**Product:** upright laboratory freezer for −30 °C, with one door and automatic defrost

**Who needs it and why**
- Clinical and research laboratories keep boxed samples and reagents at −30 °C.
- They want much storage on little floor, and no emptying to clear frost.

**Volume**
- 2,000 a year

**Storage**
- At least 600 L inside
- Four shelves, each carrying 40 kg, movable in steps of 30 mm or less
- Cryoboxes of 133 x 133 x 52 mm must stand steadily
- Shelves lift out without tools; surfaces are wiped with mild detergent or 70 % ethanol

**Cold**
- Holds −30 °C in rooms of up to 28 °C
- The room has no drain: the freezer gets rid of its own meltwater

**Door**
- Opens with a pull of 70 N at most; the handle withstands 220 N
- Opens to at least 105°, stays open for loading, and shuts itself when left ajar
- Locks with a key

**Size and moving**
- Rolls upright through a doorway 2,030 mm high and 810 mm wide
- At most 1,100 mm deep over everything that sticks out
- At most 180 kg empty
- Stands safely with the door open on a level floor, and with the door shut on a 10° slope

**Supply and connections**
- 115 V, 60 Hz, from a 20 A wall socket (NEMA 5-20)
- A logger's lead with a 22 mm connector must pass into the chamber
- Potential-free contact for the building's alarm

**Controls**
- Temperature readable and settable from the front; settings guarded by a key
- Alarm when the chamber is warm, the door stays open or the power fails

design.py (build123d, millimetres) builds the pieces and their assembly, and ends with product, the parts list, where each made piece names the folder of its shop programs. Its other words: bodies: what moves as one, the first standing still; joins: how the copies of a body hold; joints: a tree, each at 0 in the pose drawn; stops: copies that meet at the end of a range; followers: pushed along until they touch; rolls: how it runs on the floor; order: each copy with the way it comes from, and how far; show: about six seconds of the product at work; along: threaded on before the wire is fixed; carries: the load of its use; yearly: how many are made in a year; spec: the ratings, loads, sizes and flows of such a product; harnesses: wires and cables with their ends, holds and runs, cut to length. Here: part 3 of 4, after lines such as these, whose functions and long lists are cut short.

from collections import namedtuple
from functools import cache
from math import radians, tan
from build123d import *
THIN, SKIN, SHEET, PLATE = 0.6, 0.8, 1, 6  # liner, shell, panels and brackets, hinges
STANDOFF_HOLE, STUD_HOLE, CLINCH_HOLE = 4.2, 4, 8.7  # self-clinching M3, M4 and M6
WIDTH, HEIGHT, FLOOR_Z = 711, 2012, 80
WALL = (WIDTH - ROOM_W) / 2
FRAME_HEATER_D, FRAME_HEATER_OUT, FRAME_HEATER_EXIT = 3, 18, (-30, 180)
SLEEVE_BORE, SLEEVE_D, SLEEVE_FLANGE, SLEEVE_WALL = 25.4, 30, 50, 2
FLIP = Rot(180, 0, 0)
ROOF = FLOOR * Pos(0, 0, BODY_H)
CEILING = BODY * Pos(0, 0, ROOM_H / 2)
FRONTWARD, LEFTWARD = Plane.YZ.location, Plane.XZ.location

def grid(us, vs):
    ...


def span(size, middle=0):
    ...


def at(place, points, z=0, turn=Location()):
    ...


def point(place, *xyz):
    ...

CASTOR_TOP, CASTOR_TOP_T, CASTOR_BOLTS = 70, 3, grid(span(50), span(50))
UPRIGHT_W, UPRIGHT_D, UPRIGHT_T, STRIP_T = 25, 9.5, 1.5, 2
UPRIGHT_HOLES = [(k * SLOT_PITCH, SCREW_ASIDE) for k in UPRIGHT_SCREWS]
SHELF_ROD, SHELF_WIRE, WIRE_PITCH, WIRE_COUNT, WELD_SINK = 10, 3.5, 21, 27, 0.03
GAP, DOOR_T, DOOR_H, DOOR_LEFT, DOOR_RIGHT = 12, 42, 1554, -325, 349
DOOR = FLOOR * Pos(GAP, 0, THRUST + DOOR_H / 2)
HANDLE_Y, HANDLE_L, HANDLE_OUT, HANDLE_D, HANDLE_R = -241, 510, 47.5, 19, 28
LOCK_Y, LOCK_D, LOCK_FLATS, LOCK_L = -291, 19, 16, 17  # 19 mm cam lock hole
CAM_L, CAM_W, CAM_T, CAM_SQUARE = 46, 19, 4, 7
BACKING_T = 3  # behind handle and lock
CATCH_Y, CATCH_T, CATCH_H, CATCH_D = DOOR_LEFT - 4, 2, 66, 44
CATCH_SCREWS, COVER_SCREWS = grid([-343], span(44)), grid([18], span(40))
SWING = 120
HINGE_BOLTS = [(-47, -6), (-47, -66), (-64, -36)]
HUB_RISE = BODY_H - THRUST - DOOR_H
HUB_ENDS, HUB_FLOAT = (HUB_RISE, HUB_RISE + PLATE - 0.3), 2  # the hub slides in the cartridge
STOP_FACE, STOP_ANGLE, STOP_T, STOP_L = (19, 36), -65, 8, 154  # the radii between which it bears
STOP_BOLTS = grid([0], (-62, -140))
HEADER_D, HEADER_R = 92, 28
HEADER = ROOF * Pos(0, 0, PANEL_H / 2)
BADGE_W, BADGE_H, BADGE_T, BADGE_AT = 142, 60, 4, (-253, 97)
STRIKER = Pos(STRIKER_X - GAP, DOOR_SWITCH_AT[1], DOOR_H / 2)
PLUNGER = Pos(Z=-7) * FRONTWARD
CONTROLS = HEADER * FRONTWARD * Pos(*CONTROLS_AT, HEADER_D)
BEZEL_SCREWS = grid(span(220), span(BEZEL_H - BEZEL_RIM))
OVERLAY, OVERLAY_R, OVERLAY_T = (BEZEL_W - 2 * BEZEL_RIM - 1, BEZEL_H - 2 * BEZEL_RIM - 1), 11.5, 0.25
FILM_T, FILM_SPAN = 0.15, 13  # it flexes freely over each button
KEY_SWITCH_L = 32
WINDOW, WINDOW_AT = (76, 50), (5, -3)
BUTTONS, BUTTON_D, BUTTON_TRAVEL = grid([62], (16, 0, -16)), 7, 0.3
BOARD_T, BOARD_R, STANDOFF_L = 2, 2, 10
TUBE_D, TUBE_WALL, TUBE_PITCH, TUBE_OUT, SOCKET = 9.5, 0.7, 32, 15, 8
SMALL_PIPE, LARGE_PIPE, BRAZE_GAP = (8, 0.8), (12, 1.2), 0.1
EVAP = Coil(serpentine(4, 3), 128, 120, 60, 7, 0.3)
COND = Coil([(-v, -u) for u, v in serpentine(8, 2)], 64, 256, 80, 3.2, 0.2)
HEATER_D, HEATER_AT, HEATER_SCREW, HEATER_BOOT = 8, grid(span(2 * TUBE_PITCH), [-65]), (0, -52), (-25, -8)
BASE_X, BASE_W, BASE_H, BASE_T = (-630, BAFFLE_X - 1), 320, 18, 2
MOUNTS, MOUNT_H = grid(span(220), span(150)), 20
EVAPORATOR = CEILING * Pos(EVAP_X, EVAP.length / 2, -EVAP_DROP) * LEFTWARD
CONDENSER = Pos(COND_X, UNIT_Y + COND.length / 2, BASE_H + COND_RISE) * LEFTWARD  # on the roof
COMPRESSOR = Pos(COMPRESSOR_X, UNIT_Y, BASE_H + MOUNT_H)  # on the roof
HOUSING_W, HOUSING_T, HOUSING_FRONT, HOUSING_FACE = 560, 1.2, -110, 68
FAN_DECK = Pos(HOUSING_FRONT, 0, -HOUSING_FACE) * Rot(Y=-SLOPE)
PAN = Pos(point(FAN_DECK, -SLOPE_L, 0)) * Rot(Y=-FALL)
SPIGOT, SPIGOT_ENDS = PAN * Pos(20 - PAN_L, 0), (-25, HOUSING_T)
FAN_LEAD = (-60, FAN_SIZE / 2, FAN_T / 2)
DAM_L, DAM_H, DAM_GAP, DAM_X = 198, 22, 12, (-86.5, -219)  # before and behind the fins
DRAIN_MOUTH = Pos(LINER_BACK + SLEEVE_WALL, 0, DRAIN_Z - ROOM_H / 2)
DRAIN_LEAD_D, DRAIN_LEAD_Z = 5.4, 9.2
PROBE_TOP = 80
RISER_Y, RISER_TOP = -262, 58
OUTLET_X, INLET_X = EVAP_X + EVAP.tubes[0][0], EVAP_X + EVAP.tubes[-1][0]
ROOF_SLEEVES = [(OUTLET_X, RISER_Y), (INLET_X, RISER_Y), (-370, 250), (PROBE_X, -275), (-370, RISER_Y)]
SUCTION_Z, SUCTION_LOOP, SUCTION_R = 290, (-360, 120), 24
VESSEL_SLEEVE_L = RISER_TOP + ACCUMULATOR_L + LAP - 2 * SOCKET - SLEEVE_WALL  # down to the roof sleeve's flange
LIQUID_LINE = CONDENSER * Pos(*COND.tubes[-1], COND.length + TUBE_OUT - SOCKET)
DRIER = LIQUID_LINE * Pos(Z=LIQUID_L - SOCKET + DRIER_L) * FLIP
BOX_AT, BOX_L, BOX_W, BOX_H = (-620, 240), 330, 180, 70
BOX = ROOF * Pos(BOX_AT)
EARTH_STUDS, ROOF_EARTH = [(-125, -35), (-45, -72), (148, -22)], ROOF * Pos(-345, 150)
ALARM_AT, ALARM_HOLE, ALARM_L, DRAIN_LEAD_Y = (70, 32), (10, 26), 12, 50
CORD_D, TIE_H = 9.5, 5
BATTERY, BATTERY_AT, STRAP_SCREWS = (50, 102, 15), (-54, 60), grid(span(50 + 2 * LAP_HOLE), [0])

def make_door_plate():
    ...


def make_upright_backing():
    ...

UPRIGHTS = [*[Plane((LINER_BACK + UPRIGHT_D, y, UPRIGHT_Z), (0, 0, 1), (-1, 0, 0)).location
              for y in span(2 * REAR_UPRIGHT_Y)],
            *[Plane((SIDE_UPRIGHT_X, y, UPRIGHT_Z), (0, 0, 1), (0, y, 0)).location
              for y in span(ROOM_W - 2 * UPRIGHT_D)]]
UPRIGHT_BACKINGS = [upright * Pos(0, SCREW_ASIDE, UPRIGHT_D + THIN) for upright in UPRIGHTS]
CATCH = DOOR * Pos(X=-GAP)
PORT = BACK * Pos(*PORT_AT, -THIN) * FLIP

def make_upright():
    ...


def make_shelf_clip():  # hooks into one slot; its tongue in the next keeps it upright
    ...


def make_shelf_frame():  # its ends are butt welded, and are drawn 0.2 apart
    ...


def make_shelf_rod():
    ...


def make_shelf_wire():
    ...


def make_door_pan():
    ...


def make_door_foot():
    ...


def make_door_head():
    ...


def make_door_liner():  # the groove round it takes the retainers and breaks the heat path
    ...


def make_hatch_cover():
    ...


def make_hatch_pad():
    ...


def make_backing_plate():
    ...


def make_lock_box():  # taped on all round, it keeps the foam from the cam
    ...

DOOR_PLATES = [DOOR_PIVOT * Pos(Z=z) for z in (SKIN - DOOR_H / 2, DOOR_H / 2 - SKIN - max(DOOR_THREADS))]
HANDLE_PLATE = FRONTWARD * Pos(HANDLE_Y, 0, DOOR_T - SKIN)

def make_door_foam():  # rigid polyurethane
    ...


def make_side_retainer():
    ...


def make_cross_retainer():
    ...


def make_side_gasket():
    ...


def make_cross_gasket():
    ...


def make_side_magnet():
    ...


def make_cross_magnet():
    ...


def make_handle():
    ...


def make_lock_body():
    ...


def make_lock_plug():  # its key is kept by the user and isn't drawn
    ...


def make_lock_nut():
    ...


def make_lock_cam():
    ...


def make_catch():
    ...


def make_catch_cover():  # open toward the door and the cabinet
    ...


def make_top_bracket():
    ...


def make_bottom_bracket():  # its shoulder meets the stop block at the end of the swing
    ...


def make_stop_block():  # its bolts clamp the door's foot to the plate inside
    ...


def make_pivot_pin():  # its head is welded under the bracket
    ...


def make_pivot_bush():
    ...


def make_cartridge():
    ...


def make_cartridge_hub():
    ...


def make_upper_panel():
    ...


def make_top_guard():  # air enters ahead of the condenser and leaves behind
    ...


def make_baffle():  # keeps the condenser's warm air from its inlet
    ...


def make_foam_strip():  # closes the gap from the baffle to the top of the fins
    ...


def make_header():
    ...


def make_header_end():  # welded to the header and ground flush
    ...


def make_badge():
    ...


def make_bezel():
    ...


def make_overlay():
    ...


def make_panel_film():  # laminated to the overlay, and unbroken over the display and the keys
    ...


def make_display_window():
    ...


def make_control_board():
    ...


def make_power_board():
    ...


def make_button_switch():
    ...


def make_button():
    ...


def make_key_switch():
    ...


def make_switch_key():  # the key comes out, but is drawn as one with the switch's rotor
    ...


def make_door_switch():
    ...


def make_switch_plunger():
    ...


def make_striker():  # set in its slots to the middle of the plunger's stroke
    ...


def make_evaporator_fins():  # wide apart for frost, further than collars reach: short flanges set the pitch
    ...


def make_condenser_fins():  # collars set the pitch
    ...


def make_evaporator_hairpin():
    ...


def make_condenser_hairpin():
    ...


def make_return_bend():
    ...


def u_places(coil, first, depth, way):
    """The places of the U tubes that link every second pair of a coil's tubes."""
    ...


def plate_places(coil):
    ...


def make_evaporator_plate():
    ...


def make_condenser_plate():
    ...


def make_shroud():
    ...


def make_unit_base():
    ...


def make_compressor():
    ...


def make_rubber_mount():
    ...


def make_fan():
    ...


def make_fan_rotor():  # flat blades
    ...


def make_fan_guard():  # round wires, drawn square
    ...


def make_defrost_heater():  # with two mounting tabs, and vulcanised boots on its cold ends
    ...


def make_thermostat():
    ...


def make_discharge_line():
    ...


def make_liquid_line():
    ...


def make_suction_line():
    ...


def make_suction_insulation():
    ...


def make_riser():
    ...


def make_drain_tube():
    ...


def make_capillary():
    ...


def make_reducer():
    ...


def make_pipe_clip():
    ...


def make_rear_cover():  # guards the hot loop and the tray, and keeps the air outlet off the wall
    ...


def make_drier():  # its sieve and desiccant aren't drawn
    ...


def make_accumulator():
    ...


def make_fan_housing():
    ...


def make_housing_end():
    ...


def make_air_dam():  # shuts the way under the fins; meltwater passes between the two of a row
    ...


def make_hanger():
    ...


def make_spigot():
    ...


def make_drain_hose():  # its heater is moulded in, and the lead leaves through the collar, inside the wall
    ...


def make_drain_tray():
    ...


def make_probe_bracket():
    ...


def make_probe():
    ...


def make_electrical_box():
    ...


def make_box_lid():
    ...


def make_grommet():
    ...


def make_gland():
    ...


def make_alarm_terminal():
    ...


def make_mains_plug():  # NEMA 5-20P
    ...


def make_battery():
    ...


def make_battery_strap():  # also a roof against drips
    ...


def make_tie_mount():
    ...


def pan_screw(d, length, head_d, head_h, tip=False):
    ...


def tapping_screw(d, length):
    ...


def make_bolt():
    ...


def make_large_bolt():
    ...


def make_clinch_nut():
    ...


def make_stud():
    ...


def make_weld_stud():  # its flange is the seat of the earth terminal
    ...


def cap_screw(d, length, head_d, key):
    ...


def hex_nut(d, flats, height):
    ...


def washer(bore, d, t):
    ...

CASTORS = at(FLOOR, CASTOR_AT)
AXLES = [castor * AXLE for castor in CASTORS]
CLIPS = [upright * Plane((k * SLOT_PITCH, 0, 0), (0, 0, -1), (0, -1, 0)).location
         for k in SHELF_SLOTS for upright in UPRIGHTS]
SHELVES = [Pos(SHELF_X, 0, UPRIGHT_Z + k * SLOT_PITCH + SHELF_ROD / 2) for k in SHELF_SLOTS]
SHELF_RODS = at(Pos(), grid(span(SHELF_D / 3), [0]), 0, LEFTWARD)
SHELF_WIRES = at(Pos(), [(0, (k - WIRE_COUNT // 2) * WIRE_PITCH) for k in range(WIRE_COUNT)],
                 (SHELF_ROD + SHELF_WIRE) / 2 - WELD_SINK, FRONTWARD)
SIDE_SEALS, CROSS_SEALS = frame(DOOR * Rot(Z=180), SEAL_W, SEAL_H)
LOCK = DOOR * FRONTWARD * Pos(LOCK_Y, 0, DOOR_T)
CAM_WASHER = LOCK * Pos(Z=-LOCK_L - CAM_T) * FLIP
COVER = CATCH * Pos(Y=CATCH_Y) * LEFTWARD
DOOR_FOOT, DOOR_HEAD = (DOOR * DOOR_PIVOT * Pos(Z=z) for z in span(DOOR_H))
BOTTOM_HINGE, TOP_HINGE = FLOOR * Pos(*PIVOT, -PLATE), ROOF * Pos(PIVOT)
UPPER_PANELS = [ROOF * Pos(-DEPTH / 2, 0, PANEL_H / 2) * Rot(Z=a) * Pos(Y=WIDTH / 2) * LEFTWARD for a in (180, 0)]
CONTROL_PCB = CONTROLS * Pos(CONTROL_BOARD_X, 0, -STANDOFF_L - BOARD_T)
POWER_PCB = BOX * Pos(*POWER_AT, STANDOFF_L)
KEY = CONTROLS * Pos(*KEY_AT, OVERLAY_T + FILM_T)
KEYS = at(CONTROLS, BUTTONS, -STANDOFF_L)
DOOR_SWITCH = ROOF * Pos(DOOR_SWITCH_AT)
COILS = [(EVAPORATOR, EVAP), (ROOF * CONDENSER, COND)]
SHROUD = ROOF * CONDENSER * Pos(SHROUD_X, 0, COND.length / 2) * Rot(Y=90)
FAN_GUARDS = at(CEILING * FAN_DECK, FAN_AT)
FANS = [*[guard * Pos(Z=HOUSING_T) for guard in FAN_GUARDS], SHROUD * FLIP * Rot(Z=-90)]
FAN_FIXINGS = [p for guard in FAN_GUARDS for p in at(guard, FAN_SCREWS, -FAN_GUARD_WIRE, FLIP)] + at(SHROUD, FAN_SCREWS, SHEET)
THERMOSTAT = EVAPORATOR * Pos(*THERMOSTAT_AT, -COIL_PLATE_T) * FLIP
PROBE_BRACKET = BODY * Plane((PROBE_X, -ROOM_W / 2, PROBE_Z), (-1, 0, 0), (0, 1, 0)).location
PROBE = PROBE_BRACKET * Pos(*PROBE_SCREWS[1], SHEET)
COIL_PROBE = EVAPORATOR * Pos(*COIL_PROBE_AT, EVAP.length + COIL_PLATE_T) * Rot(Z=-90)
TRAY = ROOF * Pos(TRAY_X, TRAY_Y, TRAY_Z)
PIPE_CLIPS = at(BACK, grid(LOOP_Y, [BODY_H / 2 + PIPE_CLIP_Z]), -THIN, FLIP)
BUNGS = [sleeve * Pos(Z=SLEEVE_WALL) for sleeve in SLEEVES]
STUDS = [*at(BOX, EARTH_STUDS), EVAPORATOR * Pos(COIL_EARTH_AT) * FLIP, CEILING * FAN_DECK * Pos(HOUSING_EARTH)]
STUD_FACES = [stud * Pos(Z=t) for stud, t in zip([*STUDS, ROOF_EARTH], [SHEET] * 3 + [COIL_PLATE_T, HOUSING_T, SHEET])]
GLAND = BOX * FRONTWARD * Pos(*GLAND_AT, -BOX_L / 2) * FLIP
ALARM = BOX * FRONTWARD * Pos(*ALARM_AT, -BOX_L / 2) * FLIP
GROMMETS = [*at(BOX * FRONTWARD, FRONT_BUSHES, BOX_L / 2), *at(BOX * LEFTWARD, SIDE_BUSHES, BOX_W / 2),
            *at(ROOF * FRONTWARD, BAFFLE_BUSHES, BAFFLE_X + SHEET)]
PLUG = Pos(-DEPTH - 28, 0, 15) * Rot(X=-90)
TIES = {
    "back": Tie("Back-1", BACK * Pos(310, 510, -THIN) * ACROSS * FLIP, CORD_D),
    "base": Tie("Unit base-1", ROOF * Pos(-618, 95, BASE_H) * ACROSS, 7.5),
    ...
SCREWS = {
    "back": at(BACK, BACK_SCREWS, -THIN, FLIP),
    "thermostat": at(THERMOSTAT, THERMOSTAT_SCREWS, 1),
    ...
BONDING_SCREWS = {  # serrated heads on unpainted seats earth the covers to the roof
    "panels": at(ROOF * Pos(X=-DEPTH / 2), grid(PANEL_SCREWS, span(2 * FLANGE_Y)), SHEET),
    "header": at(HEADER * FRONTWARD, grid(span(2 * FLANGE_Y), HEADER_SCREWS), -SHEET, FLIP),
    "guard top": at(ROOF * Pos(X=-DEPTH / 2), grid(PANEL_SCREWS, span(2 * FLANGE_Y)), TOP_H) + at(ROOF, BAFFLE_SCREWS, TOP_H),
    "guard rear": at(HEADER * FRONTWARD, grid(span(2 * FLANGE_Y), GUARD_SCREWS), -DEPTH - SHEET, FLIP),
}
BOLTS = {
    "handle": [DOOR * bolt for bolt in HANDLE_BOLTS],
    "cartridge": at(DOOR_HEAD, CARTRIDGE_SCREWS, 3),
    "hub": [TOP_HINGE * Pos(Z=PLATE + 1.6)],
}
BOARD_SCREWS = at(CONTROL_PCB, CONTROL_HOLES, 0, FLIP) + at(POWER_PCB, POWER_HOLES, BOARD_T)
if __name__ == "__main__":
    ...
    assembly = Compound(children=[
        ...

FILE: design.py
        *[p for c in CASTORS for p in at(c, CASTOR_BOLTS, -CASTOR_TOP_T, FLIP)] * make_large_bolt(),  # Castor bolt
        *UPRIGHTS * make_upright(),  # Upright
        *UPRIGHT_BACKINGS * make_upright_backing(),  # Upright backing
        *[p for u in UPRIGHTS for p in at(u, UPRIGHT_HOLES, UPRIGHT_T)] * washer(4.5, 7, UPRIGHT_D - UPRIGHT_T),  # Spacer
        *[p for u in UPRIGHTS for p in at(u, UPRIGHT_HOLES, 0, FLIP)] * tapping_screw(4.2, 16),  # Upright screw
        *CLIPS * make_shelf_clip(),  # Shelf clip
        *SHELVES * make_shelf_frame(),  # Shelf frame
        *[shelf * p for shelf in SHELVES for p in SHELF_RODS] * make_shelf_rod(),  # Shelf rod
        *[shelf * p for shelf in SHELVES for p in SHELF_WIRES] * make_shelf_wire(),  # Shelf wire
        DOOR * make_door_pan(),  # Door pan-1
        DOOR * make_door_foot(),  # Door foot-1
        DOOR * make_door_head(),  # Door head-1
        DOOR * FRONTWARD * make_door_liner(),  # Door liner-1
        DOOR * make_door_foam(),  # Door foam-1
        *[DOOR * p for p in DOOR_PLATES] * make_door_plate(),  # Door plate
        *SIDE_SEALS * make_side_retainer(),  # Side retainer
        *CROSS_SEALS * make_cross_retainer(),  # Cross retainer
        *SIDE_SEALS * make_side_gasket(),  # Side gasket
        *CROSS_SEALS * make_cross_gasket(),  # Cross gasket
        *SIDE_SEALS * make_side_magnet(),  # Side magnet
        *CROSS_SEALS * make_cross_magnet(),  # Cross magnet
        DOOR * HANDLE_PLATE * make_backing_plate(),  # Backing plate-1
        DOOR * HANDLE_PLATE * Pos(Z=SKIN) * Rot(Z=90) * make_handle(),  # Handle-1
        DOOR * make_lock_box(),  # Lock box-1
        DOOR * FRONTWARD * make_hatch_cover(),  # Hatch cover-1
        DOOR * FRONTWARD * make_hatch_pad(),  # Hatch pad-1
        LOCK * make_lock_body(),  # Lock body-1
        LOCK * make_lock_plug(),  # Lock cylinder-1
        *[LOCK * Pos(Z=-SKIN - BACKING_T), KEY * Pos(Z=-SHEET - OVERLAY_T - FILM_T)] * make_lock_nut(),  # Lock nut
        LOCK * Pos(Z=-LOCK_L) * make_lock_cam(),  # Lock cam-1
        CAM_WASHER * washer(4.3, 9, 0.8),  # Cam washer-1
        CAM_WASHER * Pos(Z=0.8) * pan_screw(4, 8, 8, 3.1),  # Cam screw-1
        CATCH * make_catch(),  # Catch-1
        *at(CATCH * FRONTWARD, CATCH_SCREWS, CATCH_T) * cap_screw(6, 10, 10, 5),  # Catch screw
        COVER * make_catch_cover(),  # Catch cover-1
        *at(COVER, COVER_SCREWS, 0, FLIP) * tapping_screw(2.9, 13),  # Cover screw
        BOTTOM_HINGE * make_bottom_bracket(),  # Bottom bracket-1
        BOTTOM_HINGE * FLIP * make_pivot_pin(),  # Pivot pin-1
        DOOR_FOOT * make_pivot_bush(),  # Pivot bush-1
        DOOR_FOOT * make_stop_block(),  # Stop block-1
        *at(DOOR_FOOT, STOP_BOLTS, -STOP_T, FLIP) * make_large_bolt(),  # Stop screw
        TOP_HINGE * make_top_bracket(),  # Top bracket-1
        DOOR_HEAD * make_cartridge(),  # Hinge cartridge-1
        DOOR_HEAD * make_cartridge_hub(),  # Cartridge hub-1
        TOP_HINGE * Pos(Z=PLATE) * washer(6.4, 18, 1.6),  # Hub washer-1
        *[*at(BOTTOM_HINGE, HINGE_BOLTS, 0, FLIP), *at(TOP_HINGE, HINGE_BOLTS, PLATE)] * make_large_bolt(),  # Hinge bolt
        *sum(BOLTS.values(), []) * make_bolt(),  # Bolt
        *UPPER_PANELS * make_upper_panel(),  # Upper panel
        ROOF * make_top_guard(),  # Top guard-1
        ROOF * make_baffle(),  # Baffle-1
        ROOF * make_foam_strip(),  # Foam strip-1
        HEADER * make_header(),  # Header-1
        *[HEADER * Rot(X=a) * Pos(Y=WIDTH / 2) * LEFTWARD for a in (180, 0)] * make_header_end(),  # Header end
        HEADER * FRONTWARD * Pos(*BADGE_AT, HEADER_D) * make_badge(),  # Badge-1
        CONTROLS * make_bezel(),  # Bezel-1
        *at(CONTROLS, BEZEL_SCREWS, -SHEET, FLIP) * tapping_screw(2.9, 6.5),  # Bezel screw
        CONTROLS * make_panel_film(),  # Panel film-1
        CONTROLS * Pos(Z=FILM_T) * make_overlay(),  # Overlay-1
        CONTROLS * Pos(WINDOW_AT) * make_display_window(),  # Window-1
        CONTROL_PCB * make_control_board(),  # Control board-1
        *KEYS * make_button_switch(),  # Tact switch
        *KEYS * make_button(),  # Button
        KEY * make_key_switch(),  # Key switch-1
        KEY * make_switch_key(),  # Key-1
        DOOR_SWITCH * make_door_switch(),  # Door switch-1
        DOOR_SWITCH * PLUNGER * make_switch_plunger(),  # Plunger-1
        DOOR * STRIKER * make_striker(),  # Striker-1
        EVAPORATOR * make_evaporator_fins(),  # Evaporator fins-1
        *[EVAPORATOR * p for p in plate_places(EVAP)] * make_evaporator_plate(),  # Evaporator plate
        *[EVAPORATOR * p for p in u_places(EVAP, 0, 0, -1)] * make_evaporator_hairpin(),  # Evaporator tube
        ROOF * CONDENSER * make_condenser_fins(),  # Condenser fins-1
        *[ROOF * CONDENSER * p for p in plate_places(COND)] * make_condenser_plate(),  # Condenser plate
        *[ROOF * CONDENSER * p for p in u_places(COND, 0, 0, -1)] * make_condenser_hairpin(),  # Condenser tube
        *[place * p for place, coil in COILS for p in u_places(coil, 1, SOCKET, 1)] * make_return_bend(),  # Return bend
        *at(ROOF, ROOF_SLEEVES[:2]) * make_riser(),  # Riser
        ROOF * Pos(INLET_X, RISER_Y, RISER_TOP) * make_reducer(),  # Reducer-1
        ROOF * make_capillary(),  # Capillary-1
        ROOF * DRIER * make_drier(),  # Drier-1
        ROOF * Pos(OUTLET_X, RISER_Y, RISER_TOP - SOCKET) * make_accumulator(),  # Suction vessel-1
        ROOF * make_discharge_line(),  # Discharge line-1
        ROOF * LIQUID_LINE * make_liquid_line(),  # Liquid line-1
        ROOF * make_suction_line(),  # Suction line-1
        ROOF * make_suction_insulation(),  # Suction sleeve-1
        BUNGS[0] * washer(32, 50, VESSEL_SLEEVE_L),  # Vessel sleeve-1
        ROOF * Pos(OUTLET_X, RISER_Y, -WALL) * washer(LARGE_PIPE[0], 27, WALL + SLEEVE_WALL),  # Riser sleeve-1
        ROOF * Pos(INLET_X, RISER_Y, -WALL) * washer(LARGE_PIPE[0], 27, WALL + SUCTION_Z - 15),  # Inlet sleeve-1
        ROOF * make_rear_cover(),  # Rear cover-1
        *PIPE_CLIPS * make_pipe_clip(),  # Pipe clip
        ROOF * make_unit_base(),  # Unit base-1
        *at(ROOF * COMPRESSOR, MOUNTS, -MOUNT_H - BASE_T, FLIP) * make_clinch_nut(),  # Clinch nut
        *at(ROOF * COMPRESSOR, MOUNTS, -MOUNT_H) * make_rubber_mount(),  # Rubber mount
        ROOF * COMPRESSOR * make_compressor(),  # Compressor-1
        *at(ROOF * COMPRESSOR, MOUNTS, 3) * cap_screw(6, 10, 10, 5),  # Mount screw
        SHROUD * make_shroud(),  # Shroud-1
        *FANS * make_fan(),  # Fan
        *FANS * make_fan_rotor(),  # Fan rotor
        *FAN_GUARDS * make_fan_guard(),  # Fan guard
        *FAN_FIXINGS * tapping_screw(4.2, 16),  # Fan screw
        EVAPORATOR * make_defrost_heater(),  # Defrost heater-1
        THERMOSTAT * make_thermostat(),  # Thermostat-1
        CEILING * make_hanger(),  # Hanger-1
        CEILING * make_fan_housing(),  # Fan housing-1
        *at(CEILING, grid([0], span(HOUSING_W + HOUSING_T)), 0, LEFTWARD) * make_housing_end(),  # Housing end
        *at(CEILING * PAN, grid(DAM_X, span(DAM_L + DAM_GAP)), HOUSING_T) * make_air_dam(),  # Air dam
        CEILING * SPIGOT * make_spigot(),  # Spigot-1
        CEILING * make_drain_hose(),  # Drain hose-1
        ROOF * make_drain_tube(),  # Drain tube-1
        TRAY * make_drain_tray(),  # Drain tray-1
        PROBE_BRACKET * make_probe_bracket(),  # Probe bracket-1
        *[PROBE, COIL_PROBE] * make_probe(),  # Probe
        BOX * make_electrical_box(),  # Electrical box-1
        BOX * Pos(Z=BOX_H + SHEET) * FLIP * make_box_lid(),  # Box lid-1
        POWER_PCB * make_power_board(),  # Power board-1
        *[p * Pos(Z=-BOARD_T - STANDOFF_L) for p in BOARD_SCREWS] * washer(3, STANDOFF_HOLE, STANDOFF_L),  # Standoff
        *BOARD_SCREWS * pan_screw(3, 6, 5.6, 2.4),  # Board screw
        *STUDS * make_stud(),  # Earth stud
        ROOF_EARTH * make_weld_stud(),  # Weld stud-1
        *STUD_FACES * washer(4.3, 8, 0.5),  # Toothed washer
        *[p * Pos(Z=1.3) for p in STUD_FACES] * hex_nut(4, 7, 3.2),  # Earth nut
        *GROMMETS * make_grommet(),  # Grommet
        GLAND * make_gland(),  # Gland-1
        GLAND * Pos(Z=-SHEET) * FLIP * hex_nut(16, 20, 5),  # Gland nut-1
        ALARM * make_alarm_terminal(),  # Alarm terminal-1
        *[tie.place for tie in TIES.values()] * make_tie_mount(),  # Tie mount
        PLUG * make_mains_plug(),  # Mains plug-1
        ROOF * Pos(BATTERY_AT) * make_battery(),  # Battery-1
        ROOF * Pos(BATTERY_AT) * make_battery_strap(),  # Battery strap-1
        *sum(SCREWS.values(), []) * tapping_screw(4.2, 9.5),  # Sheet screw
        *sum(BONDING_SCREWS.values(), []) * tapping_screw(4.2, 9.5),  # Bonding screw
    ])


def copies(name, count, first=1):
    return [f"{name}-{k}" for k in range(first, first + count)]


def fasteners(name, places, job):
    before = sum(len(places[key]) for key in list(places)[:list(places).index(job)])
    return copies(name, len(places[job]), before + 1)


def screws(job):
    return fasteners("Sheet screw", SCREWS, job) if job in SCREWS else fasteners("Bonding screw", BONDING_SCREWS, job)


def bolts(job):
    return fasteners("Bolt", BOLTS, job)


def listed(names):
    return [names] if isinstance(names, str) else list(names)


def put(names, *path, **words):
    """A step of the assembly; the path leads from the place outward."""
    return {"put": listed(names), **({"path": path} if path else {}), **words}


def group(name, *steps):
    return {"group": name, "steps": steps}


def join(kind, firsts, seconds):
    return [[a, b, kind] for a in listed(firsts) for b in listed(seconds)]


def pair(kind, firsts, seconds):
    return [[a, b, kind] for a, b in zip(firsts, seconds)]


def way(place, length=1):
    return tuple(place.z_axis.direction * length)


def joint(name, kind, on, place, **words):
    return {"name": name, "type": kind, "on": on, "moves": name, "at": tuple(place.position), "axis": way(place), **words}


def made(material, finish, *names):
    return {name: {"folder": name.lower().replace(" ", "_"), "material": material, "finish": finish} for name in names}


def bought(unit, finish=None, **words):
    return {"bought": unit, **({"finish": finish} if finish else {}), **words}


def thread(d, pitch, ends, points=((0, 0),), male=False):
    return [{"male": male, "d": d, "pitch": pitch, "from": (*p, ends[0]), "to": (*p, ends[1])} for p in points]


def shelf(k):
    return [f"Shelf frame-{k + 1}"], copies("Shelf rod", 2, 2 * k + 1), copies("Shelf wire", WIRE_COUNT, WIRE_COUNT * k + 1)

def coil_steps(name, hairpins, bends):
    return [put(f"{name} fins-1"), put(f"{name} plate-1", RIGHT * 30), put(f"{name} plate-2", LEFT * 30),
            put(hairpins, RIGHT * 500), put(bends, LEFT * 40)]


def coil_joins(name, hairpins, bends):  # the tubes are expanded into fins and plates, the bends torch brazed
    return (join("crimp", hairpins, [f"{name} fins-1", *copies(f"{name} plate", 2)])
            + pair("solder", bends, hairpins) + pair("solder", bends, hairpins[1:]))


def act(name, joint_name, grip, where, by, curve, source="guessed, as usual for the bought unit"):
    return {"act": name, "joint": joint_name, "from": curve[0][0], "to": curve[-1][0], "grip": grip, "at": where,
            "hold": "Floor-1", "by": by, "curve": curve, "source": source}


def ties_on(*hosts):
    return [f"Tie mount-{k}" for k, tie in enumerate(TIES.values(), 1) if tie.on in hosts]


def roof(*xyz):
    return point(ROOF, *xyz)


def end(on, by, where, out, **words):
    return {"on": on, "by": by, "at": where, "out": out, **words}


def socket(board, k, **words):
    return {"board": f"{board} board-1", "ref": f"J{k}", **words}


def earth(k, out):
    stud, face = [*copies("Earth stud", len(STUDS)), "Weld stud-1"][k - 1], STUD_FACES[k - 1]
    return end(stud, "ring M4", point(face, 0, 0, 0.5), out, row=way(face))


def sealed_plug(pins, x, out, **words):
    return end("Liner ceiling-1", f"Superseal {pins}", point(CEILING, x, 255, -10), out, row=RIGHT, **words)


def silicone(*wires):
    return [[net, a, b, f"AWG18 silicone {colour}", amps] for net, a, b, colour, amps in wires]


def sleeved(*run):
    return {"via": run, "cover": "sleeve"}


def harness(name, after, ends, runs, holds=(), **conductors):
    ties = {key: {"tie": f"Tie mount-{k}", "at": point(tie.place, 0, 0, TIE_H + tie.bundle / 2), "along": tie.place.x_axis.direction}
            for k, (key, tie) in enumerate(TIES.items(), 1) if any(key in (run["via"] if "via" in run else run) for run in runs)}
    return {"name": name, "after": after, "ends": ends, "holds": {**ties, **dict(holds)}, "runs": runs, **conductors}


def header_lead(name, k, unit, route, colours):
    return harness(name, "@header", {"board": socket("Control", k), "unit": unit}, [["board", *route, "unit"]],
                   wires=[[net, f"board.{pin}", f"unit.{pin}", f"AWG22 {colour}", 0.1]
                          for pin, (net, colour) in enumerate({"GND": "black", **colours}.items(), 1)])


def probe_lead(name, after, k, place, net, board_socket, route):
    return harness(name, after, {"probe": end(f"Probe-{k}", "lead", point(place, 0, PROBE_TOP, 3.5), place.y_axis.direction),
                                 "board": socket("Control", board_socket, fitted_in_place=True)},
                   [["probe", *route, "board"]], {"bung": {"by": f"Lead bung-{k}", "at": point(BUNGS[2 + k], 0, 0, -10), "along": UP}},
                   cables=[{"kind": "2x0.22 cable", "d": 4.2, "from": "probe", "to": "board",
                            "cores": [["GND", "1", "1", "white", 0.01], [net, "2", "2", "red", 0.01]]}])


FRONT, RIGHT, UP = Vector(1, 0, 0), Vector(0, 1, 0), Vector(0, 0, 1)
REAR, LEFT, DOWN = -FRONT, -RIGHT, -UP
WHITE, BLUE, ZINC, STAINLESS = "#d8d6cc paint", "#7394cf paint", "zinc steel", "stainless steel"
CASTOR = "swivel castor 60 mm, 120 kg, the front two with side brake"
CARTRIDGE = "self-closing spring hinge cartridge 4000 N mm, holds open past 90 degrees"
CAM_LOCK = "cam lock 19 mm, quarter turn, 150 N mm"
KEY_SWITCH = "key switch 19 mm, two poles, three positions with detents, 24 V 1 A, 100 N mm"
TACT = "tactile switch 12 x 12, 2.6 N"
PLUNGER_SWITCH = "plunger door switch 24 V 0.5 A, 2 N"
FAN = "axial fan 180 x 180 x 65, 115 V 25 W, double insulated, for -40 C"
WALLS, LINER_SIDES = ["Left wall-1", "Right wall-1"], ["Left liner-1", "Right liner-1"]
LINER_PANS, DOOR_CAPS = ["Liner ceiling-1", "Liner floor-1"], ["Door head-1", "Door foot-1"]
BREAKERS = copies("Side breaker strip", 2) + copies("Cross breaker strip", 2)
GASKETS = copies("Side gasket", 2) + copies("Cross gasket", 2)
RETAINERS = copies("Side retainer", 2) + copies("Cross retainer", 2)
MAGNETS = copies("Side magnet", 2) + copies("Cross magnet", 2)
EVAP_PIPES = "Evaporator", copies("Evaporator tube", 6), copies("Return bend", 5)
COND_PIPES = "Condenser", copies("Condenser tube", 8), copies("Return bend", 7, 6)
RISER_SLEEVES, LEAD_BUNGS = ["Riser sleeve-1", "Inlet sleeve-1"], copies("Lead bung", 2)
FOUR = range(1, 5)
FAN_ENDS = [end(f"Fan-{k}", "spade 4.8", point(fan, *FAN_LEAD), RIGHT, row=fan.x_axis.direction, pitch=8)
            for k, fan in enumerate(FANS, 1)]
GRIP = point(DOOR, DOOR_T + HANDLE_OUT, HANDLE_Y)

HARNESSES = [
    harness("Mains cord", "Mains plug-1",
            {"plug": end("Mains plug-1", "mould", point(PLUG, 0, 0, 55), way(PLUG), drawn="Mains plug-1"),
             "jacket": {"by": "strip", "at": point(GLAND, 0, 0, -25), "along": FRONT},
             "mains": socket("Power", 1), "earth": earth(1, RIGHT)},
            [["plug", 1480, (-815, 170, 30), (-810, 230, 250), "back", 430, (-825, 360, 1530), (-870, 335, 1670),
              "gland", 35, "jacket"],
             sleeved("jacket", 190, roof(-710, 250, 35), roof(-690, 185, 25), roof(-658, 183, 20), "mains"),
             ["jacket", 200, roof(-725, 310, 25), roof(-698, 290, 10), roof(-730, 255, 8), "earth"]],
            {"gland": {"by": "Gland-1", "at": point(GLAND, 0, 0, 10), "along": FRONT}},
            cables=[{"kind": "3x2.5 cable", "d": CORD_D, "from": "plug", "to": "jacket",
                     "cores": [["L", "1", "1", "black", 10], ["N", "2", "2", "white", 10], ["PE", "3", "3", "green-yellow"]]}],
            wires=[["L", "jacket.1", "mains.1", "2.5 mm2 black", 10], ["N", "jacket.2", "mains.2", "2.5 mm2 white", 10],
                   ["PE", "jacket.3", "earth.1", "2.5 mm2 green-yellow"]]),
    harness("Compressor", "@condensing unit",
            {"relay": socket("Power", 2), "earth": earth(2, FRONT),
             "motor": end("Compressor-1", "screw", point(ROOF * COMPRESSOR, -40, 102, 95), REAR, row=UP, pitch=8)},
            [["relay", 47, "fork"], ["earth", 40, "fork"],
             sleeved("fork", 70, "base", 195, roof(-612, 55, 60), roof(-590, 52, 125), "motor")],
            {"fork": {"at": roof(-625, 160, 25), "along": LEFT}},
            wires=[["COMP", "relay.2", "motor.1", "AWG14 black", 8], ["N", "relay.1", "motor.2", "AWG14 white", 8],
                   ["PE", "earth.1", "motor.3", "AWG14 green-yellow"]]),
    harness("Fans and heaters", "Hanger-1",
            {"J3": socket("Power", 3), "J4": socket("Power", 4), "J5": socket("Power", 5),
             "earth": earth(3, LEFT), "coil earth": earth(4, FRONT), "shell earth": earth(6, REAR), "fan 3": FAN_ENDS[2],
             "frame": end("Frame heater-1", "lead", roof(*FRAME_HEATER_EXIT, 6), UP, row=RIGHT, pitch=3),
             "fans": sealed_plug(3, -225, REAR, mates="Evaporator fans.plug"),
             "defrost": sealed_plug(2, -505, FRONT, mates="Defrost.plug")},
            [["J3", 145, roof(-595, 180, 15), "box"], ["J4", 105, roof(-562, 186, 15), "box"], ["J5", 70, roof(-533, 188, 15), "box"],
             ["earth", 110, roof(-472, 195, 22), roof(-512, 185, 28), "box"],
             sleeved("box", 80, "trunk 1", 90, "trunk 2", 155, "trunk 3", 185, point(GROMMETS[5]), roof(-45, 180, 40), "frame"),
             sleeved("trunk 2", 200, roof(-280, 150, 60), "fan 3"), ["trunk 1", 75, "shell earth"],
             sleeved("trunk 1", 150, roof(-380, 200, 30), roof(-372, 235, 40), "bung"),
             ["bung", 60, "fork", 95, roof(-375, 225, -110), "coil earth"],
             ["fork", 105, roof(-345, 255, -90), "ceiling 1", 47, "fans"], ["fork", 105, roof(-395, 255, -90), "ceiling 2", 37, "defrost"]],
            {"bung": {"by": "Wire bung-1", "at": point(BUNGS[2], 0, 0, -10), "along": DOWN, "after": "Wire bung-1"},
             "fork": {"at": point(BUNGS[2], 0, 0, -70), "along": DOWN}},
            wires=[["COMP", "J3.1", "fan 3.1", "AWG14 black", 0.3], ["N", "J3.2", "fan 3.2", "AWG14 white", 0.3], *silicone(
                ("RIM", "J5.2", "frame.1", "black", 0.3), ("N", "J5.1", "frame.2", "white", 0.3),
                ("FANS", "J4.1", "fans.1", "brown", 0.5), ("N", "J4.3", "fans.2", "white", 0.5),
                ("HEAT", "J4.2", "defrost.1", "red", 4.4), ("N", "J4.4", "defrost.2", "white", 4.4),
                ("PE", "earth.1", "shell earth.1", "green-yellow", 0), ("PE", "earth.1", "coil earth.1", "green-yellow", 0),
                ("PE", "coil earth.1", "fans.3", "green-yellow", 0))]),
    # Its loop lets the plug be joined while the housing hangs below the coil
    harness("Evaporator fans", "Fan guard-2",
            {"plug": sealed_plug(3, -225, FRONT, mates="Fans and heaters.fans", after="@fan housing"),
             "fan 1": FAN_ENDS[0], "fan 2": FAN_ENDS[1], "earth": earth(5, FAN_DECK.x_axis.direction)},
            [["plug", 170, roof(-155, 262, -85), "housing"], ["housing", 115, "earth"], ["housing", 100, roof(-285, 270, -130), "fan 2"],
             ["housing", 245, roof(-320, 270, -120), roof(-350, 240, -165), "deck 1", 135, "deck 2", 105, roof(-320, 5, -160), "fan 1"]],
            wires=silicone(("FANS", "plug.1", "fan 2.1", "brown", 0.5), ("FANS", "fan 2.1", "fan 1.1", "brown", 0.3),
                           ("N", "plug.2", "fan 2.2", "white", 0.5), ("N", "fan 2.2", "fan 1.2", "white", 0.3),
                           ("PE", "plug.3", "earth.1", "green-yellow", 0))),
    harness("Defrost", "Hanger-1",
            {"plug": sealed_plug(2, -505, REAR, mates="Fans and heaters.defrost"),
             "limit": end("Thermostat-1", "lead", point(THERMOSTAT, 0, 0, 12), RIGHT, row=UP, pitch=5),
             **{f"heater {k}": end("Defrost heater-1", "lead", point(EVAPORATOR, *p, HEATER_BOOT[0]), RIGHT)
                for k, p in enumerate(HEATER_AT, 1)}},
            [["plug", 37, "ceiling 3", 95, roof(-585, 255, -85), "fork"], ["fork", 90, roof(-525, 258, -160), "heater 1"],
             ["fork", 170, roof(-440, 255, -140), "limit"], ["limit", 95, roof(-440, 258, -170), "heater 2"]],
            {"fork": {"at": roof(-555, 255, -120), "along": FRONT}},
            wires=silicone(("HEAT", "plug.1", "limit.2", "red", 4.4), ("LIMITED", "limit.1", "heater 2.1", "red", 4.4),
                           ("N", "plug.2", "heater 1.1", "white", 4.4))),
    harness("Drain heater", "Drain hose-1",
            {"hose": end("Drain hose-1", "lead", point(CEILING * DRAIN_MOUTH, 0, 0, DRAIN_LEAD_Z), REAR), "board": socket("Power", 6)},
            [["hose", 43, "bung", 150, roof(-815, 10, -270), "drain 1", 142, "drain 2", 160, roof(-785, 52, 18), "drain 3",
              320, point(GROMMETS[3]), roof(-660, 178, 52), roof(-545, 165, 45), "board"]],
            {"bung": {"by": "Pipe bung-1", "at": point(CEILING * DRAIN_MOUTH, 8 - WALL, 0, DRAIN_LEAD_Z), "along": REAR,
                      "after": "Pipe bung-1"}},
            cables=[{"kind": "2x0.75 silicone cable", "d": DRAIN_LEAD_D, "from": "hose", "to": "board",
                     "cores": [["RIM", "1", "1", "black", 0.1], ["N", "2", "2", "white", 0.1]]}]),
    harness("Remote alarm", "@box",
            {"board": socket("Power", 8), "terminal": end("Alarm terminal-1", "solder", point(ALARM, 0, 0, -ALARM_L), FRONT, row=UP, pitch=8)},
            [sleeved("board", 160, roof(-665, 302, 52), roof(-725, 312, 50), "terminal")],
            wires=[[net, f"board.{pin}", f"terminal.{pin}", f"AWG22 {colour}", 1] for pin, (net, colour) in
                   enumerate({"BREAK": "grey", "COMMON": "violet", "MAKE": "orange"}.items(), 1)]),
    harness("Link", "@header", {"power": socket("Power", 7), "control": socket("Control", 1)},
            [sleeved("power", 155, roof(-490, 292, 48), point(GROMMETS[1]), "link 1", 180, "link 2",
                     220, point(GROMMETS[6]), "link 3", 120, "control")],
            wires=[[net, f"power.{pin}", f"control.{pin}", f"AWG22 {colour}", 0.3] for pin, (net, colour) in
                   enumerate({"GND": "black", "+12V": "red", "K4": "brown", "K3": "orange", "K2": "yellow", "K1": "blue",
                              "K5": "violet"}.items(), 1)]),
    probe_lead("Probe", "@header", 1, PROBE, "PROBE", 4,
               [160, "bung", 180, roof(-635, -290, 45), "side 1", 185, "side 2", 175, "side 3",
                220, point(GROMMETS[4]), "front 1", 205, "front 2", 230, roof(-10, 110, 40)]),
    probe_lead("Coil probe", "Hanger-1", 2, COIL_PROBE, "COIL", 6,
               [175, roof(-380, -235, -120), "bung", 235, roof(-355, -285, 35), roof(-260, -305, 10), "side 3",
                220, point(GROMMETS[4]), "front 1", 205, "front 2", 230, roof(-10, 90, 50)]),
    # At off the key parts the controller from supply and battery, and all relays drop; only the plug cuts the mains
    header_lead("Key switch", 2, end("Key switch-1", "solder", point(KEY, 0, 0, -KEY_SWITCH_L), REAR, row=UP, pitch=4),
                [105, roof(35, 62, 75)], {"ARM": "yellow", "RAW": "red", "VIN": "orange"}),
    header_lead("Door switch", 3, end("Door switch-1", "spade 4.8", point(DOOR_SWITCH, 0, 0, 8), UP, row=RIGHT, pitch=10),
                [130, roof(35, 90, 52)], {"DOOR": "blue"}),
    header_lead("Battery", 5, end("Battery-1", "lead", point(ROOF * Pos(BATTERY_AT), 0, BATTERY[1] / 2, BATTERY[2] / 2), RIGHT),
                [190, roof(20, 175, 70), roof(-50, 140, 35)], {"BAT": "red"}),
]

product = {
    "name": "Upright -30 C laboratory freezer, 659 L",
    "yearly": 2000,
    "pieces": {
        **made("steel DC01", WHITE, "Floor", "Left wall", "Right wall", "Roof", "Upper panel", "Door pan", "Door foot",
               "Door head"),
        **made("steel DC01", "white paint", "Liner floor", "Left liner", "Right liner", "Liner ceiling", "Liner back",
               "Door liner", "Hatch cover"),
        **made("steel DC01", BLUE, "Header", "Header end"),
        **made("aluminium 5052-H32", "black paint", "Top guard"),
        **made("galvanised steel DX51D", ZINC, "Back", "Backing plate", "Lock box", "Unit base", "Shroud",
               "Condenser plate", "Electrical box", "Box lid", "Battery strap", "Upright backing", "Baffle", "Base rail",
               "Ceiling backing", "Roof backing", "Rear cover"),
        **made("mild steel S235", ZINC, "Castor plate", "Hinge plate", "Catch plate", "Door plate", "Top bracket", "Catch"),
        **made("structural steel S355", ZINC, "Bottom bracket", "Pivot pin", "Lock cam", "Stop block"),
        **made("stainless steel 304", STAINLESS, "Upright", "Shelf clip", "Probe bracket", "Striker"),
        **made("cold-heading steel C10C", "white paint", "Shelf frame", "Shelf rod", "Shelf wire"),
        **made("aluminium 6063-T6", "#343231 paint", "Handle"),
        **made("aluminium 6063-T6", "aluminium", "Spigot"),
        **made("aluminium 5052-H32", "aluminium", "Fan housing", "Housing end", "Hanger", "Evaporator plate", "Air dam"),
        **made("aluminium 1050-H14", "aluminium", "Evaporator fins", "Condenser fins"),
        **made("copper", "copper", "Evaporator tube", "Condenser tube", "Return bend", "Riser", "Capillary",
               "Discharge line", "Liquid line", "Suction line", "Drain tube", "Reducer"),
        **made("foam", "#e6d9a2 plastic", "Cabinet foam", "Door foam"),  # rigid polyurethane, 40 kg/m3
        **made("ABS", "#8d9399 plastic", "Side breaker strip", "Cross breaker strip", "Side retainer", "Cross retainer"),
        **made("ABS", "black plastic", "Sleeve"),
        **made("ABS", "#33343a plastic", "Catch cover"),
        **made("ABS", "#4b4c50 plastic", "Bezel"),
        **made("ABS", "chrome", "Badge"),
        **made("PP", "black plastic", "Drain tray"),
        **made("acetal (POM)", "white plastic", "Pivot bush"),
        **made("TPE", "#77797e plastic", "Side gasket", "Cross gasket"),
        **made("rubber EPDM", "black rubber", "Port plug"),
        **made("PC", "#a6cdf0 plastic", "Overlay"),
        **made("PET", "clear", "Panel film"),
        **made("acrylic", "clear", "Window"),
        **made("FR4", "black plastic", "Control board"),
        **made("FR4", "green plastic", "Power board"),
        "Castor top": bought(CASTOR, ZINC, grams=150),
        "Castor fork": bought(CASTOR, ZINC, grams=130),
        "Castor wheel": bought(CASTOR, "black plastic", grams=80),
        "Brake pedal": bought(CASTOR, ZINC, grams=25),
        "Hinge cartridge": bought(CARTRIDGE, ZINC, grams=260),
        "Cartridge hub": bought(CARTRIDGE, ZINC, grams=80, threads=thread(6, 1, (HUB_ENDS[1], HUB_RISE - 8))),
        "Lock body": bought(CAM_LOCK, "chrome", grams=25, threads=thread(LOCK_D, 1, (0, -LOCK_L), male=True)),
        "Lock cylinder": bought(CAM_LOCK, "chrome", grams=15, threads=thread(4, 0.7, (-LOCK_L - CAM_T, 8 - LOCK_L))),
        "Key switch": bought(KEY_SWITCH, "black plastic", grams=35, threads=thread(LOCK_D, 1, (0, -LOCK_L), male=True)),
        "Key": bought(KEY_SWITCH, "chrome", grams=20),
        "Lock nut": bought("panel nut M19 x 1", ZINC, threads=thread(LOCK_D, 1, (0, -3))),
        "Tact switch": bought(TACT, "black plastic", grams=1),
        "Button": bought(TACT, "#a9b6c9 plastic", grams=0.4),
        "Door switch": bought(PLUNGER_SWITCH, "black plastic", grams=18),
        "Plunger": bought(PLUNGER_SWITCH, "white plastic", grams=1),
        "Side magnet": bought("flexible ferrite magnet strip 10 x 3, 30 N", "black rubber", grams=165),
        "Cross magnet": bought("flexible ferrite magnet strip 10 x 3, 12 N", "black rubber", grams=68),
        "Compressor": bought("hermetic compressor 1 hp, R-404A, 115 V 900 W, with start gear and cut-outs",
                             "black paint", grams=20000),
        "Rubber mount": bought("rubber mount 25 x 20, M6 male and female", "black rubber", grams=30,
                               threads=thread(6, 1, (0, -8), male=True) + thread(6, 1, (MOUNT_H, MOUNT_H - 11))),
        "Drier": bought("spun copper filter drier 24 x 110", "copper", material="copper", grams=70),
        "Suction vessel": bought("spun copper suction accumulator 32 x 140", "copper", material="copper", grams=130),
        "Suction sleeve": bought("slit foam pipe insulation 12 x 9", "black rubber", material="foam", grams=15),
        "Vessel sleeve": bought("slit foam pipe insulation 32 x 9", "black rubber", material="foam", grams=10),
        "Riser sleeve": bought("foam pipe insulation 12 x 7.5", "black rubber", material="foam", grams=3),
        "Inlet sleeve": bought("slit foam pipe insulation 12 x 7.5", "black rubber", material="foam", grams=10),
        "Hatch pad": bought("self-adhesive foam pad 28 x 62 x 12", "black rubber", material="foam", grams=2),
        "Liner sealant": bought("silicone sealant, gunned bead", "white rubber", material="silicone", grams=250),
        "Blanking plug": bought("snap-in blanking plug 20", "white plastic", material="LDPE", flexible=True),
        "Alarm terminal": bought("snap-in feed-through terminal block, 3 poles, 30 V 1 A", "green plastic", grams=8),
        "Pipe clip": bought("stand-off pipe clip 8, for 120 C", "black plastic", material="PA6"),
        "Foam strip": bought("self-adhesive foam strip 25 x 20", "black rubber", material="foam", grams=5),
        "Fan": bought(FAN, "black plastic", grams=1200),
        "Fan rotor": bought(FAN, "black plastic", grams=400),
        "Fan guard": bought("wire finger guard 180", "chrome", grams=85),
        "Defrost heater": bought("sheathed defrost heater 115 V 500 W, with tabs and vulcanised leads", STAINLESS, grams=220),
        "Thermostat": bought("sealed defrost limit thermostat 115 V 10 A, opens at 13 C, with thermal fuse and leads", "aluminium", grams=10),
        "Frame heater": bought("foil-backed heater wire loop 115 V 30 W, self-limiting, with moulded leads", "grey plastic", grams=80),
        "Drain hose": bought("insulated drain elbow with self-limiting heater 115 V 10 W and moulded lead", "black rubber",
                             material="rubber EPDM", grams=90),
        "Probe": bought("Pt1000 probe in stainless sheath 6 x 70 with screw tab", STAINLESS, grams=15),
        "Battery": bought("NiMH battery pack 8.4 V 1300 mAh with leads", "#2f6b3a plastic", grams=190),
        "Mains plug": bought("moulded mains plug NEMA 5-20P", "black plastic", grams=60),
        "Pipe bung": bought("split rubber bung 26, bores 11.6 and 5.2", "black rubber", material="rubber EPDM"),
        "Wire bung": bought("split rubber bung 26, bore 6", "black rubber", material="rubber EPDM"),
        "Lead bung": bought("rubber bung 26, bore 4", "black rubber", material="rubber EPDM"),
        "Grommet": bought("rubber grommet 22, bore 16", "black rubber", material="rubber EPDM"),
        "Tie mount": bought("adhesive cable tie mount 20 x 20", "white plastic", material="PA6"),
        "Gland": bought("cable gland M16 x 1.5, for cords of 5 to 10", "black plastic", grams=10, threads=thread(16, 1.5, (0, -8), male=True)),
        "Gland nut": bought("gland nut M16 x 1.5", "black plastic", grams=1, threads=thread(16, 1.5, (0, 5))),
        "Bonding screw": bought("TAPPING 4.2x9.5 with serrated head", STAINLESS),
        "Sheet screw": bought("TAPPING 4.2x9.5", STAINLESS),
        **{name: bought("TAPPING 4.2x16", STAINLESS) for name in ("Upright screw", "Fan screw")},
        "Spacer": bought("round spacer 7 x 8, bore 4.5", STAINLESS),
        "Cover screw": bought("TAPPING 2.9x13"),
        "Bezel screw": bought("TAPPING 2.9x6.5"),
        **{name: bought(f"{screw} with locking patch") for name, screw in {
            "Castor bolt": "ISO4017 M8x16", "Bolt": "ISO4017 M6x12", "Hinge bolt": "ISO4017 M8x16",
            "Catch screw": "ISO4762 M6x10", "Mount screw": "ISO4762 M6x10", "Stop screw": "ISO4017 M8x16",
            "Cam screw": "ISO7045 M4x8"}.items()},
        "Cam washer": bought("ISO7089 M4"),
        "Hub washer": bought("large washer 6.4 x 18 x 1.6", ZINC),
        "Board screw": bought("ISO7045 M3x6"),
        "Standoff": bought("STANDOFF M3x10"),
        "Clinch nut": bought("CLINCH M6"),
        "Earth stud": bought("STUD M4x12"),
        "Weld stud": bought("weld stud M4 x 12, flange 10", ZINC, threads=thread(4, 0.7, (SHEET, 12), male=True)),
        "Toothed washer": bought("toothed lock washer M4", ZINC),
        "Earth nut": bought("ISO4032 M4"),
    },
    "bodies": {
        "cabinet": ["Floor-1"],
        "door": ["Door pan-1", *DOOR_CAPS, "Door liner-1", "Door foam-1", *copies("Door plate", 2), *GASKETS, *MAGNETS,
                 *RETAINERS, "Backing plate-1", "Handle-1", "Lock box-1", "Lock body-1", "Lock nut-1", "Pivot bush-1", "Stop block-1",
                 *copies("Stop screw", 2), *copies("Blanking plug", 3, 2), "Hatch cover-1", "Hatch pad-1", *screws("hatch"),
                 "Hinge cartridge-1", "Striker-1", *bolts("handle"), *bolts("cartridge"), *screws("striker")],
        "lock": ["Lock cylinder-1", "Lock cam-1", "Cam washer-1", "Cam screw-1"],
        "key": ["Key-1"],
        "plunger": ["Plunger-1"],
        "port plug": ["Port plug-1"],
        "shelf": sum(shelf(3), []),
        **{f"button {k}": [f"Button-{k}"] for k in (1, 2, 3)},
        **{f"fan {k}": [f"Fan rotor-{k}"] for k in (1, 2, 3)},
        **{f"swivel {k}": [f"Castor fork-{k}"] for k in FOUR},
        **{f"wheel {k}": [f"Castor wheel-{k}"] for k in FOUR},
        **{f"brake {k}": [f"Brake pedal-{k}"] for k in (1, 2)},
    },
    "joins": [
        *join("weld", WALLS, ["Floor-1", "Roof-1"]), *join("weld", DOOR_CAPS, "Door pan-1"),  # spot welds
        *join("weld", LINER_SIDES, LINER_PANS), *join("weld", "Liner back-1", LINER_SIDES + LINER_PANS),
        *pair("glue", BREAKERS, LINER_SIDES[::-1] + LINER_PANS),  # sealant in the grooves
        *join("glue", "Liner sealant-1", LINER_SIDES + LINER_PANS),
        # Tape, until the foam has set and the screws are in
        *join("glue", copies("Base rail", 2), "Floor-1"), *pair("glue", copies("Castor plate", 4), copies("Base rail", 2) * 2),
        *join("glue", copies("Ceiling backing", 2), "Liner ceiling-1"), *join("glue", copies("Roof backing", 2), "Roof-1"),
        *join("glue", "Backing plate-1", "Door pan-1"),
        *pair("glue", copies("Upright backing", 4), ["Liner back-1"] * 2 + LINER_SIDES),
        *join("glue", ["Hinge plate-1", "Frame heater-1", *copies("Sleeve", 5)], "Roof-1"),
        *pair("glue", ["Catch plate-1", "Sleeve-6", "Sleeve-7"], ["Left wall-1", "Liner back-1", "Back-1"]),
        *pair("glue", ["Door plate-2", "Door plate-1", "Lock box-1"], [*DOOR_CAPS, "Backing plate-1"]),
        # The foam rises between the skins and bonds to them
        *join("overmould", "Cabinet foam-1", [*WALLS, "Floor-1", "Roof-1", "Back-1", *LINER_SIDES, *LINER_PANS,
                                              "Liner back-1", *BREAKERS, *copies("Base rail", 2)]),
        *join("overmould", "Door foam-1", ["Door pan-1", *DOOR_CAPS, "Door liner-1"]),
        *join("weld", GASKETS[:2], GASKETS[2:]),  # hot-blade welds at the mitres
        *join("glue", RETAINERS, "Door liner-1"), *pair("glue", RETAINERS, ["Door pan-1"] * 2 + DOOR_CAPS),
        *pair("snap", GASKETS, RETAINERS), *join("glue", "Hatch pad-1", "Hatch cover-1"),
        *pair("snap", copies("Blanking plug", 4), ["Back-1", "Door foot-1", "Door liner-1", "Door liner-1"]),
        *join("press", "Pivot bush-1", "Door plate-1"),  # the door stands on its flange
        *join("weld", "Pivot pin-1", "Bottom bracket-1"), *join("weld", "Weld stud-1", "Roof-1"),
        *pair("rests", copies("Shelf clip", 16), copies("Upright", 4) * 4),  # hooked into the slots
        *[j for k in range(4) for frame_, rods, wires in [shelf(k)] for j in  # resistance welds
          join("weld", rods, frame_) + join("weld", wires, frame_ + rods)],
        *[j for k in range(3) for j in join("rests", shelf(k)[0], copies("Shelf clip", 4, 4 * k + 1))],
        *join("weld", copies("Header end", 2), "Header-1"),  # TIG
        *join("weld", [*copies("Housing end", 2), "Spigot-1"], "Fan housing-1"),  # TIG, watertight
        *join("weld", copies("Air dam", 4), "Fan housing-1"),  # spot welds
        *join("glue", ["Badge-1", "Panel film-1"], "Header-1"), *join("glue", ["Window-1", "Overlay-1"], "Panel film-1"),
        *join("glue", "Battery-1", "Roof-1"),  # foam tape, under the strap
        *join("solder", copies("Tact switch", 3), "Control board-1"),
        # Standoffs, nuts and studs are self-clinching: the sheet flows into their undercuts
        *join("press", copies("Standoff", 4), "Header-1"), *join("press", copies("Clinch nut", 4), "Unit base-1"),
        *join("press", copies("Standoff", 4, 5) + copies("Earth stud", 3), "Electrical box-1"),
        *pair("press", copies("Earth stud", 2, 4), ["Evaporator plate-1", "Fan housing-1"]),
        *join("snap", [*copies("Grommet", 4), "Alarm terminal-1"], "Electrical box-1"),
        *join("snap", copies("Grommet", 3, 5), "Baffle-1"), *join("glue", "Foam strip-1", "Baffle-1"),
        *pair("glue", copies("Tie mount", len(TIES)), [tie.on for tie in TIES.values()]),
        *coil_joins(*EVAP_PIPES), *coil_joins(*COND_PIPES),
        *[j for run in (["Condenser tube-8", "Liquid line-1", "Drier-1", "Capillary-1", "Reducer-1", "Riser-2",
                         "Evaporator tube-6"],
                        ["Evaporator tube-1", "Riser-1", "Suction vessel-1", "Suction line-1", "Compressor-1",
                         "Discharge line-1", "Condenser tube-1"]) for j in pair("solder", run, run[1:])],  # torch brazed
        *join("solder", "Capillary-1", "Suction line-1"),  # soft solder, all along the loop
        # The foam sleeves are slit and glued shut, and are drawn whole
        *pair("glue", [*RISER_SLEEVES, "Vessel sleeve-1", "Suction sleeve-1"],
              [*copies("Riser", 2), "Suction vessel-1", "Suction line-1"]),
        *join("glue", "Vessel sleeve-1", "Sleeve-1"), *join("snap", copies("Pipe clip", 2), "Discharge line-1"),
        *pair("press", ["Wire bung-1", *LEAD_BUNGS, "Pipe bung-1"], copies("Sleeve", 4, 3)),
        *join("press", "Drain hose-1", ["Spigot-1", "Drain tube-1"]), *join("press", "Drain tube-1", "Pipe bung-1"),
    ],
    "joints": [
        # The cartridge holds the door only past 90 degrees; below, it closes it onto the magnets
        joint("door", "hinge", "cabinet", DOOR_FOOT, range=[0, SWING], holds_by=["Hinge cartridge-1", "Cartridge hub-1"]),
        joint("lock", "hinge", "door", LOCK * FLIP, range=[0, 90], holds_by=["Lock cylinder-1", "Lock body-1"]),
        joint("key", "hinge", "cabinet", KEY * FLIP, range=[0, 90], holds_by=["Key-1", "Key switch-1"]),
        joint("plunger", "slide", "cabinet", DOOR_SWITCH * PLUNGER, range=[-3, 3]),
        joint("port plug", "slide", "cabinet", PORT, range=[0, 25], loose=True, holds_by=["Port plug-1", "Sleeve-7"]),
        joint("shelf", "slide", "cabinet", SHELVES[3], range=[0, 20], loose=True, after={"door": 110}),
        *[joint(f"button {k}", "slide", "cabinet", p * FLIP, range=[0, BUTTON_TRAVEL]) for k, p in enumerate(KEYS, 1)],
        *[joint(f"fan {k}", "hinge", "cabinet", p) for k, p in enumerate(FANS, 1)],
        *[joint(f"swivel {k}", "hinge", "cabinet", p) for k, p in enumerate(CASTORS, 1)],
        *[joint(f"wheel {k}", "hinge", f"swivel {k}", p) for k, p in enumerate(AXLES, 1)],
        *[joint(f"brake {k}", "hinge", f"swivel {k + 2}", AXLES[k + 1] * FLIP, range=[0, 20],
                holds_by=[f"Brake pedal-{k}", f"Castor fork-{k + 2}"]) for k in (1, 2)],
    ],
    "stops": [{"joint": "door", "at": 0, "between": ["Side gasket-1", "Left wall-1"]},
              {"joint": "door", "at": SWING, "between": ["Stop block-1", "Bottom bracket-1"]}],
    "followers": [{"joint": "plunger", "between": ["Plunger-1", "Striker-1"], "toward": 1}],
    "rolls": {"along": [1, 0, 0], "wheels": [[f"wheel {k}", f"Castor wheel-{k}"] for k in FOUR]},
    "order": [
        put("Floor-1"), put("Left wall-1", LEFT * 60), put("Right wall-1", RIGHT * 60), put("Roof-1", UP * 60),
        put("Weld stud-1", UP * 20), put(["Hinge plate-1", *copies("Roof backing", 2)], DOWN * 60), put("Catch plate-1", REAR * 60),
        put("Frame heater-1", DOWN * 10, REAR * 750, DOWN * 18, REAR * 16, UP * 18, REAR * 60),
        *[put(names, UP * 100, side * 150, REAR * 800) for k, side in enumerate((RIGHT, LEFT))
          for names in (f"Base rail-{k + 1}", copies("Castor plate", 4)[k::2])],
        group("liner", put("Liner floor-1"), put(LINER_SIDES, UP * 30), put("Liner ceiling-1", UP * 30),
              put("Liner back-1", REAR * 30), put("Liner sealant-1", in_place="poured"),
              put(copies("Ceiling backing", 2), UP * 30), *[put(strip, FRONT * 60) for strip in BREAKERS],
              *[put(f"Upright backing-{k}", way(p, 20)) for k, p in enumerate(UPRIGHTS, 1)]),
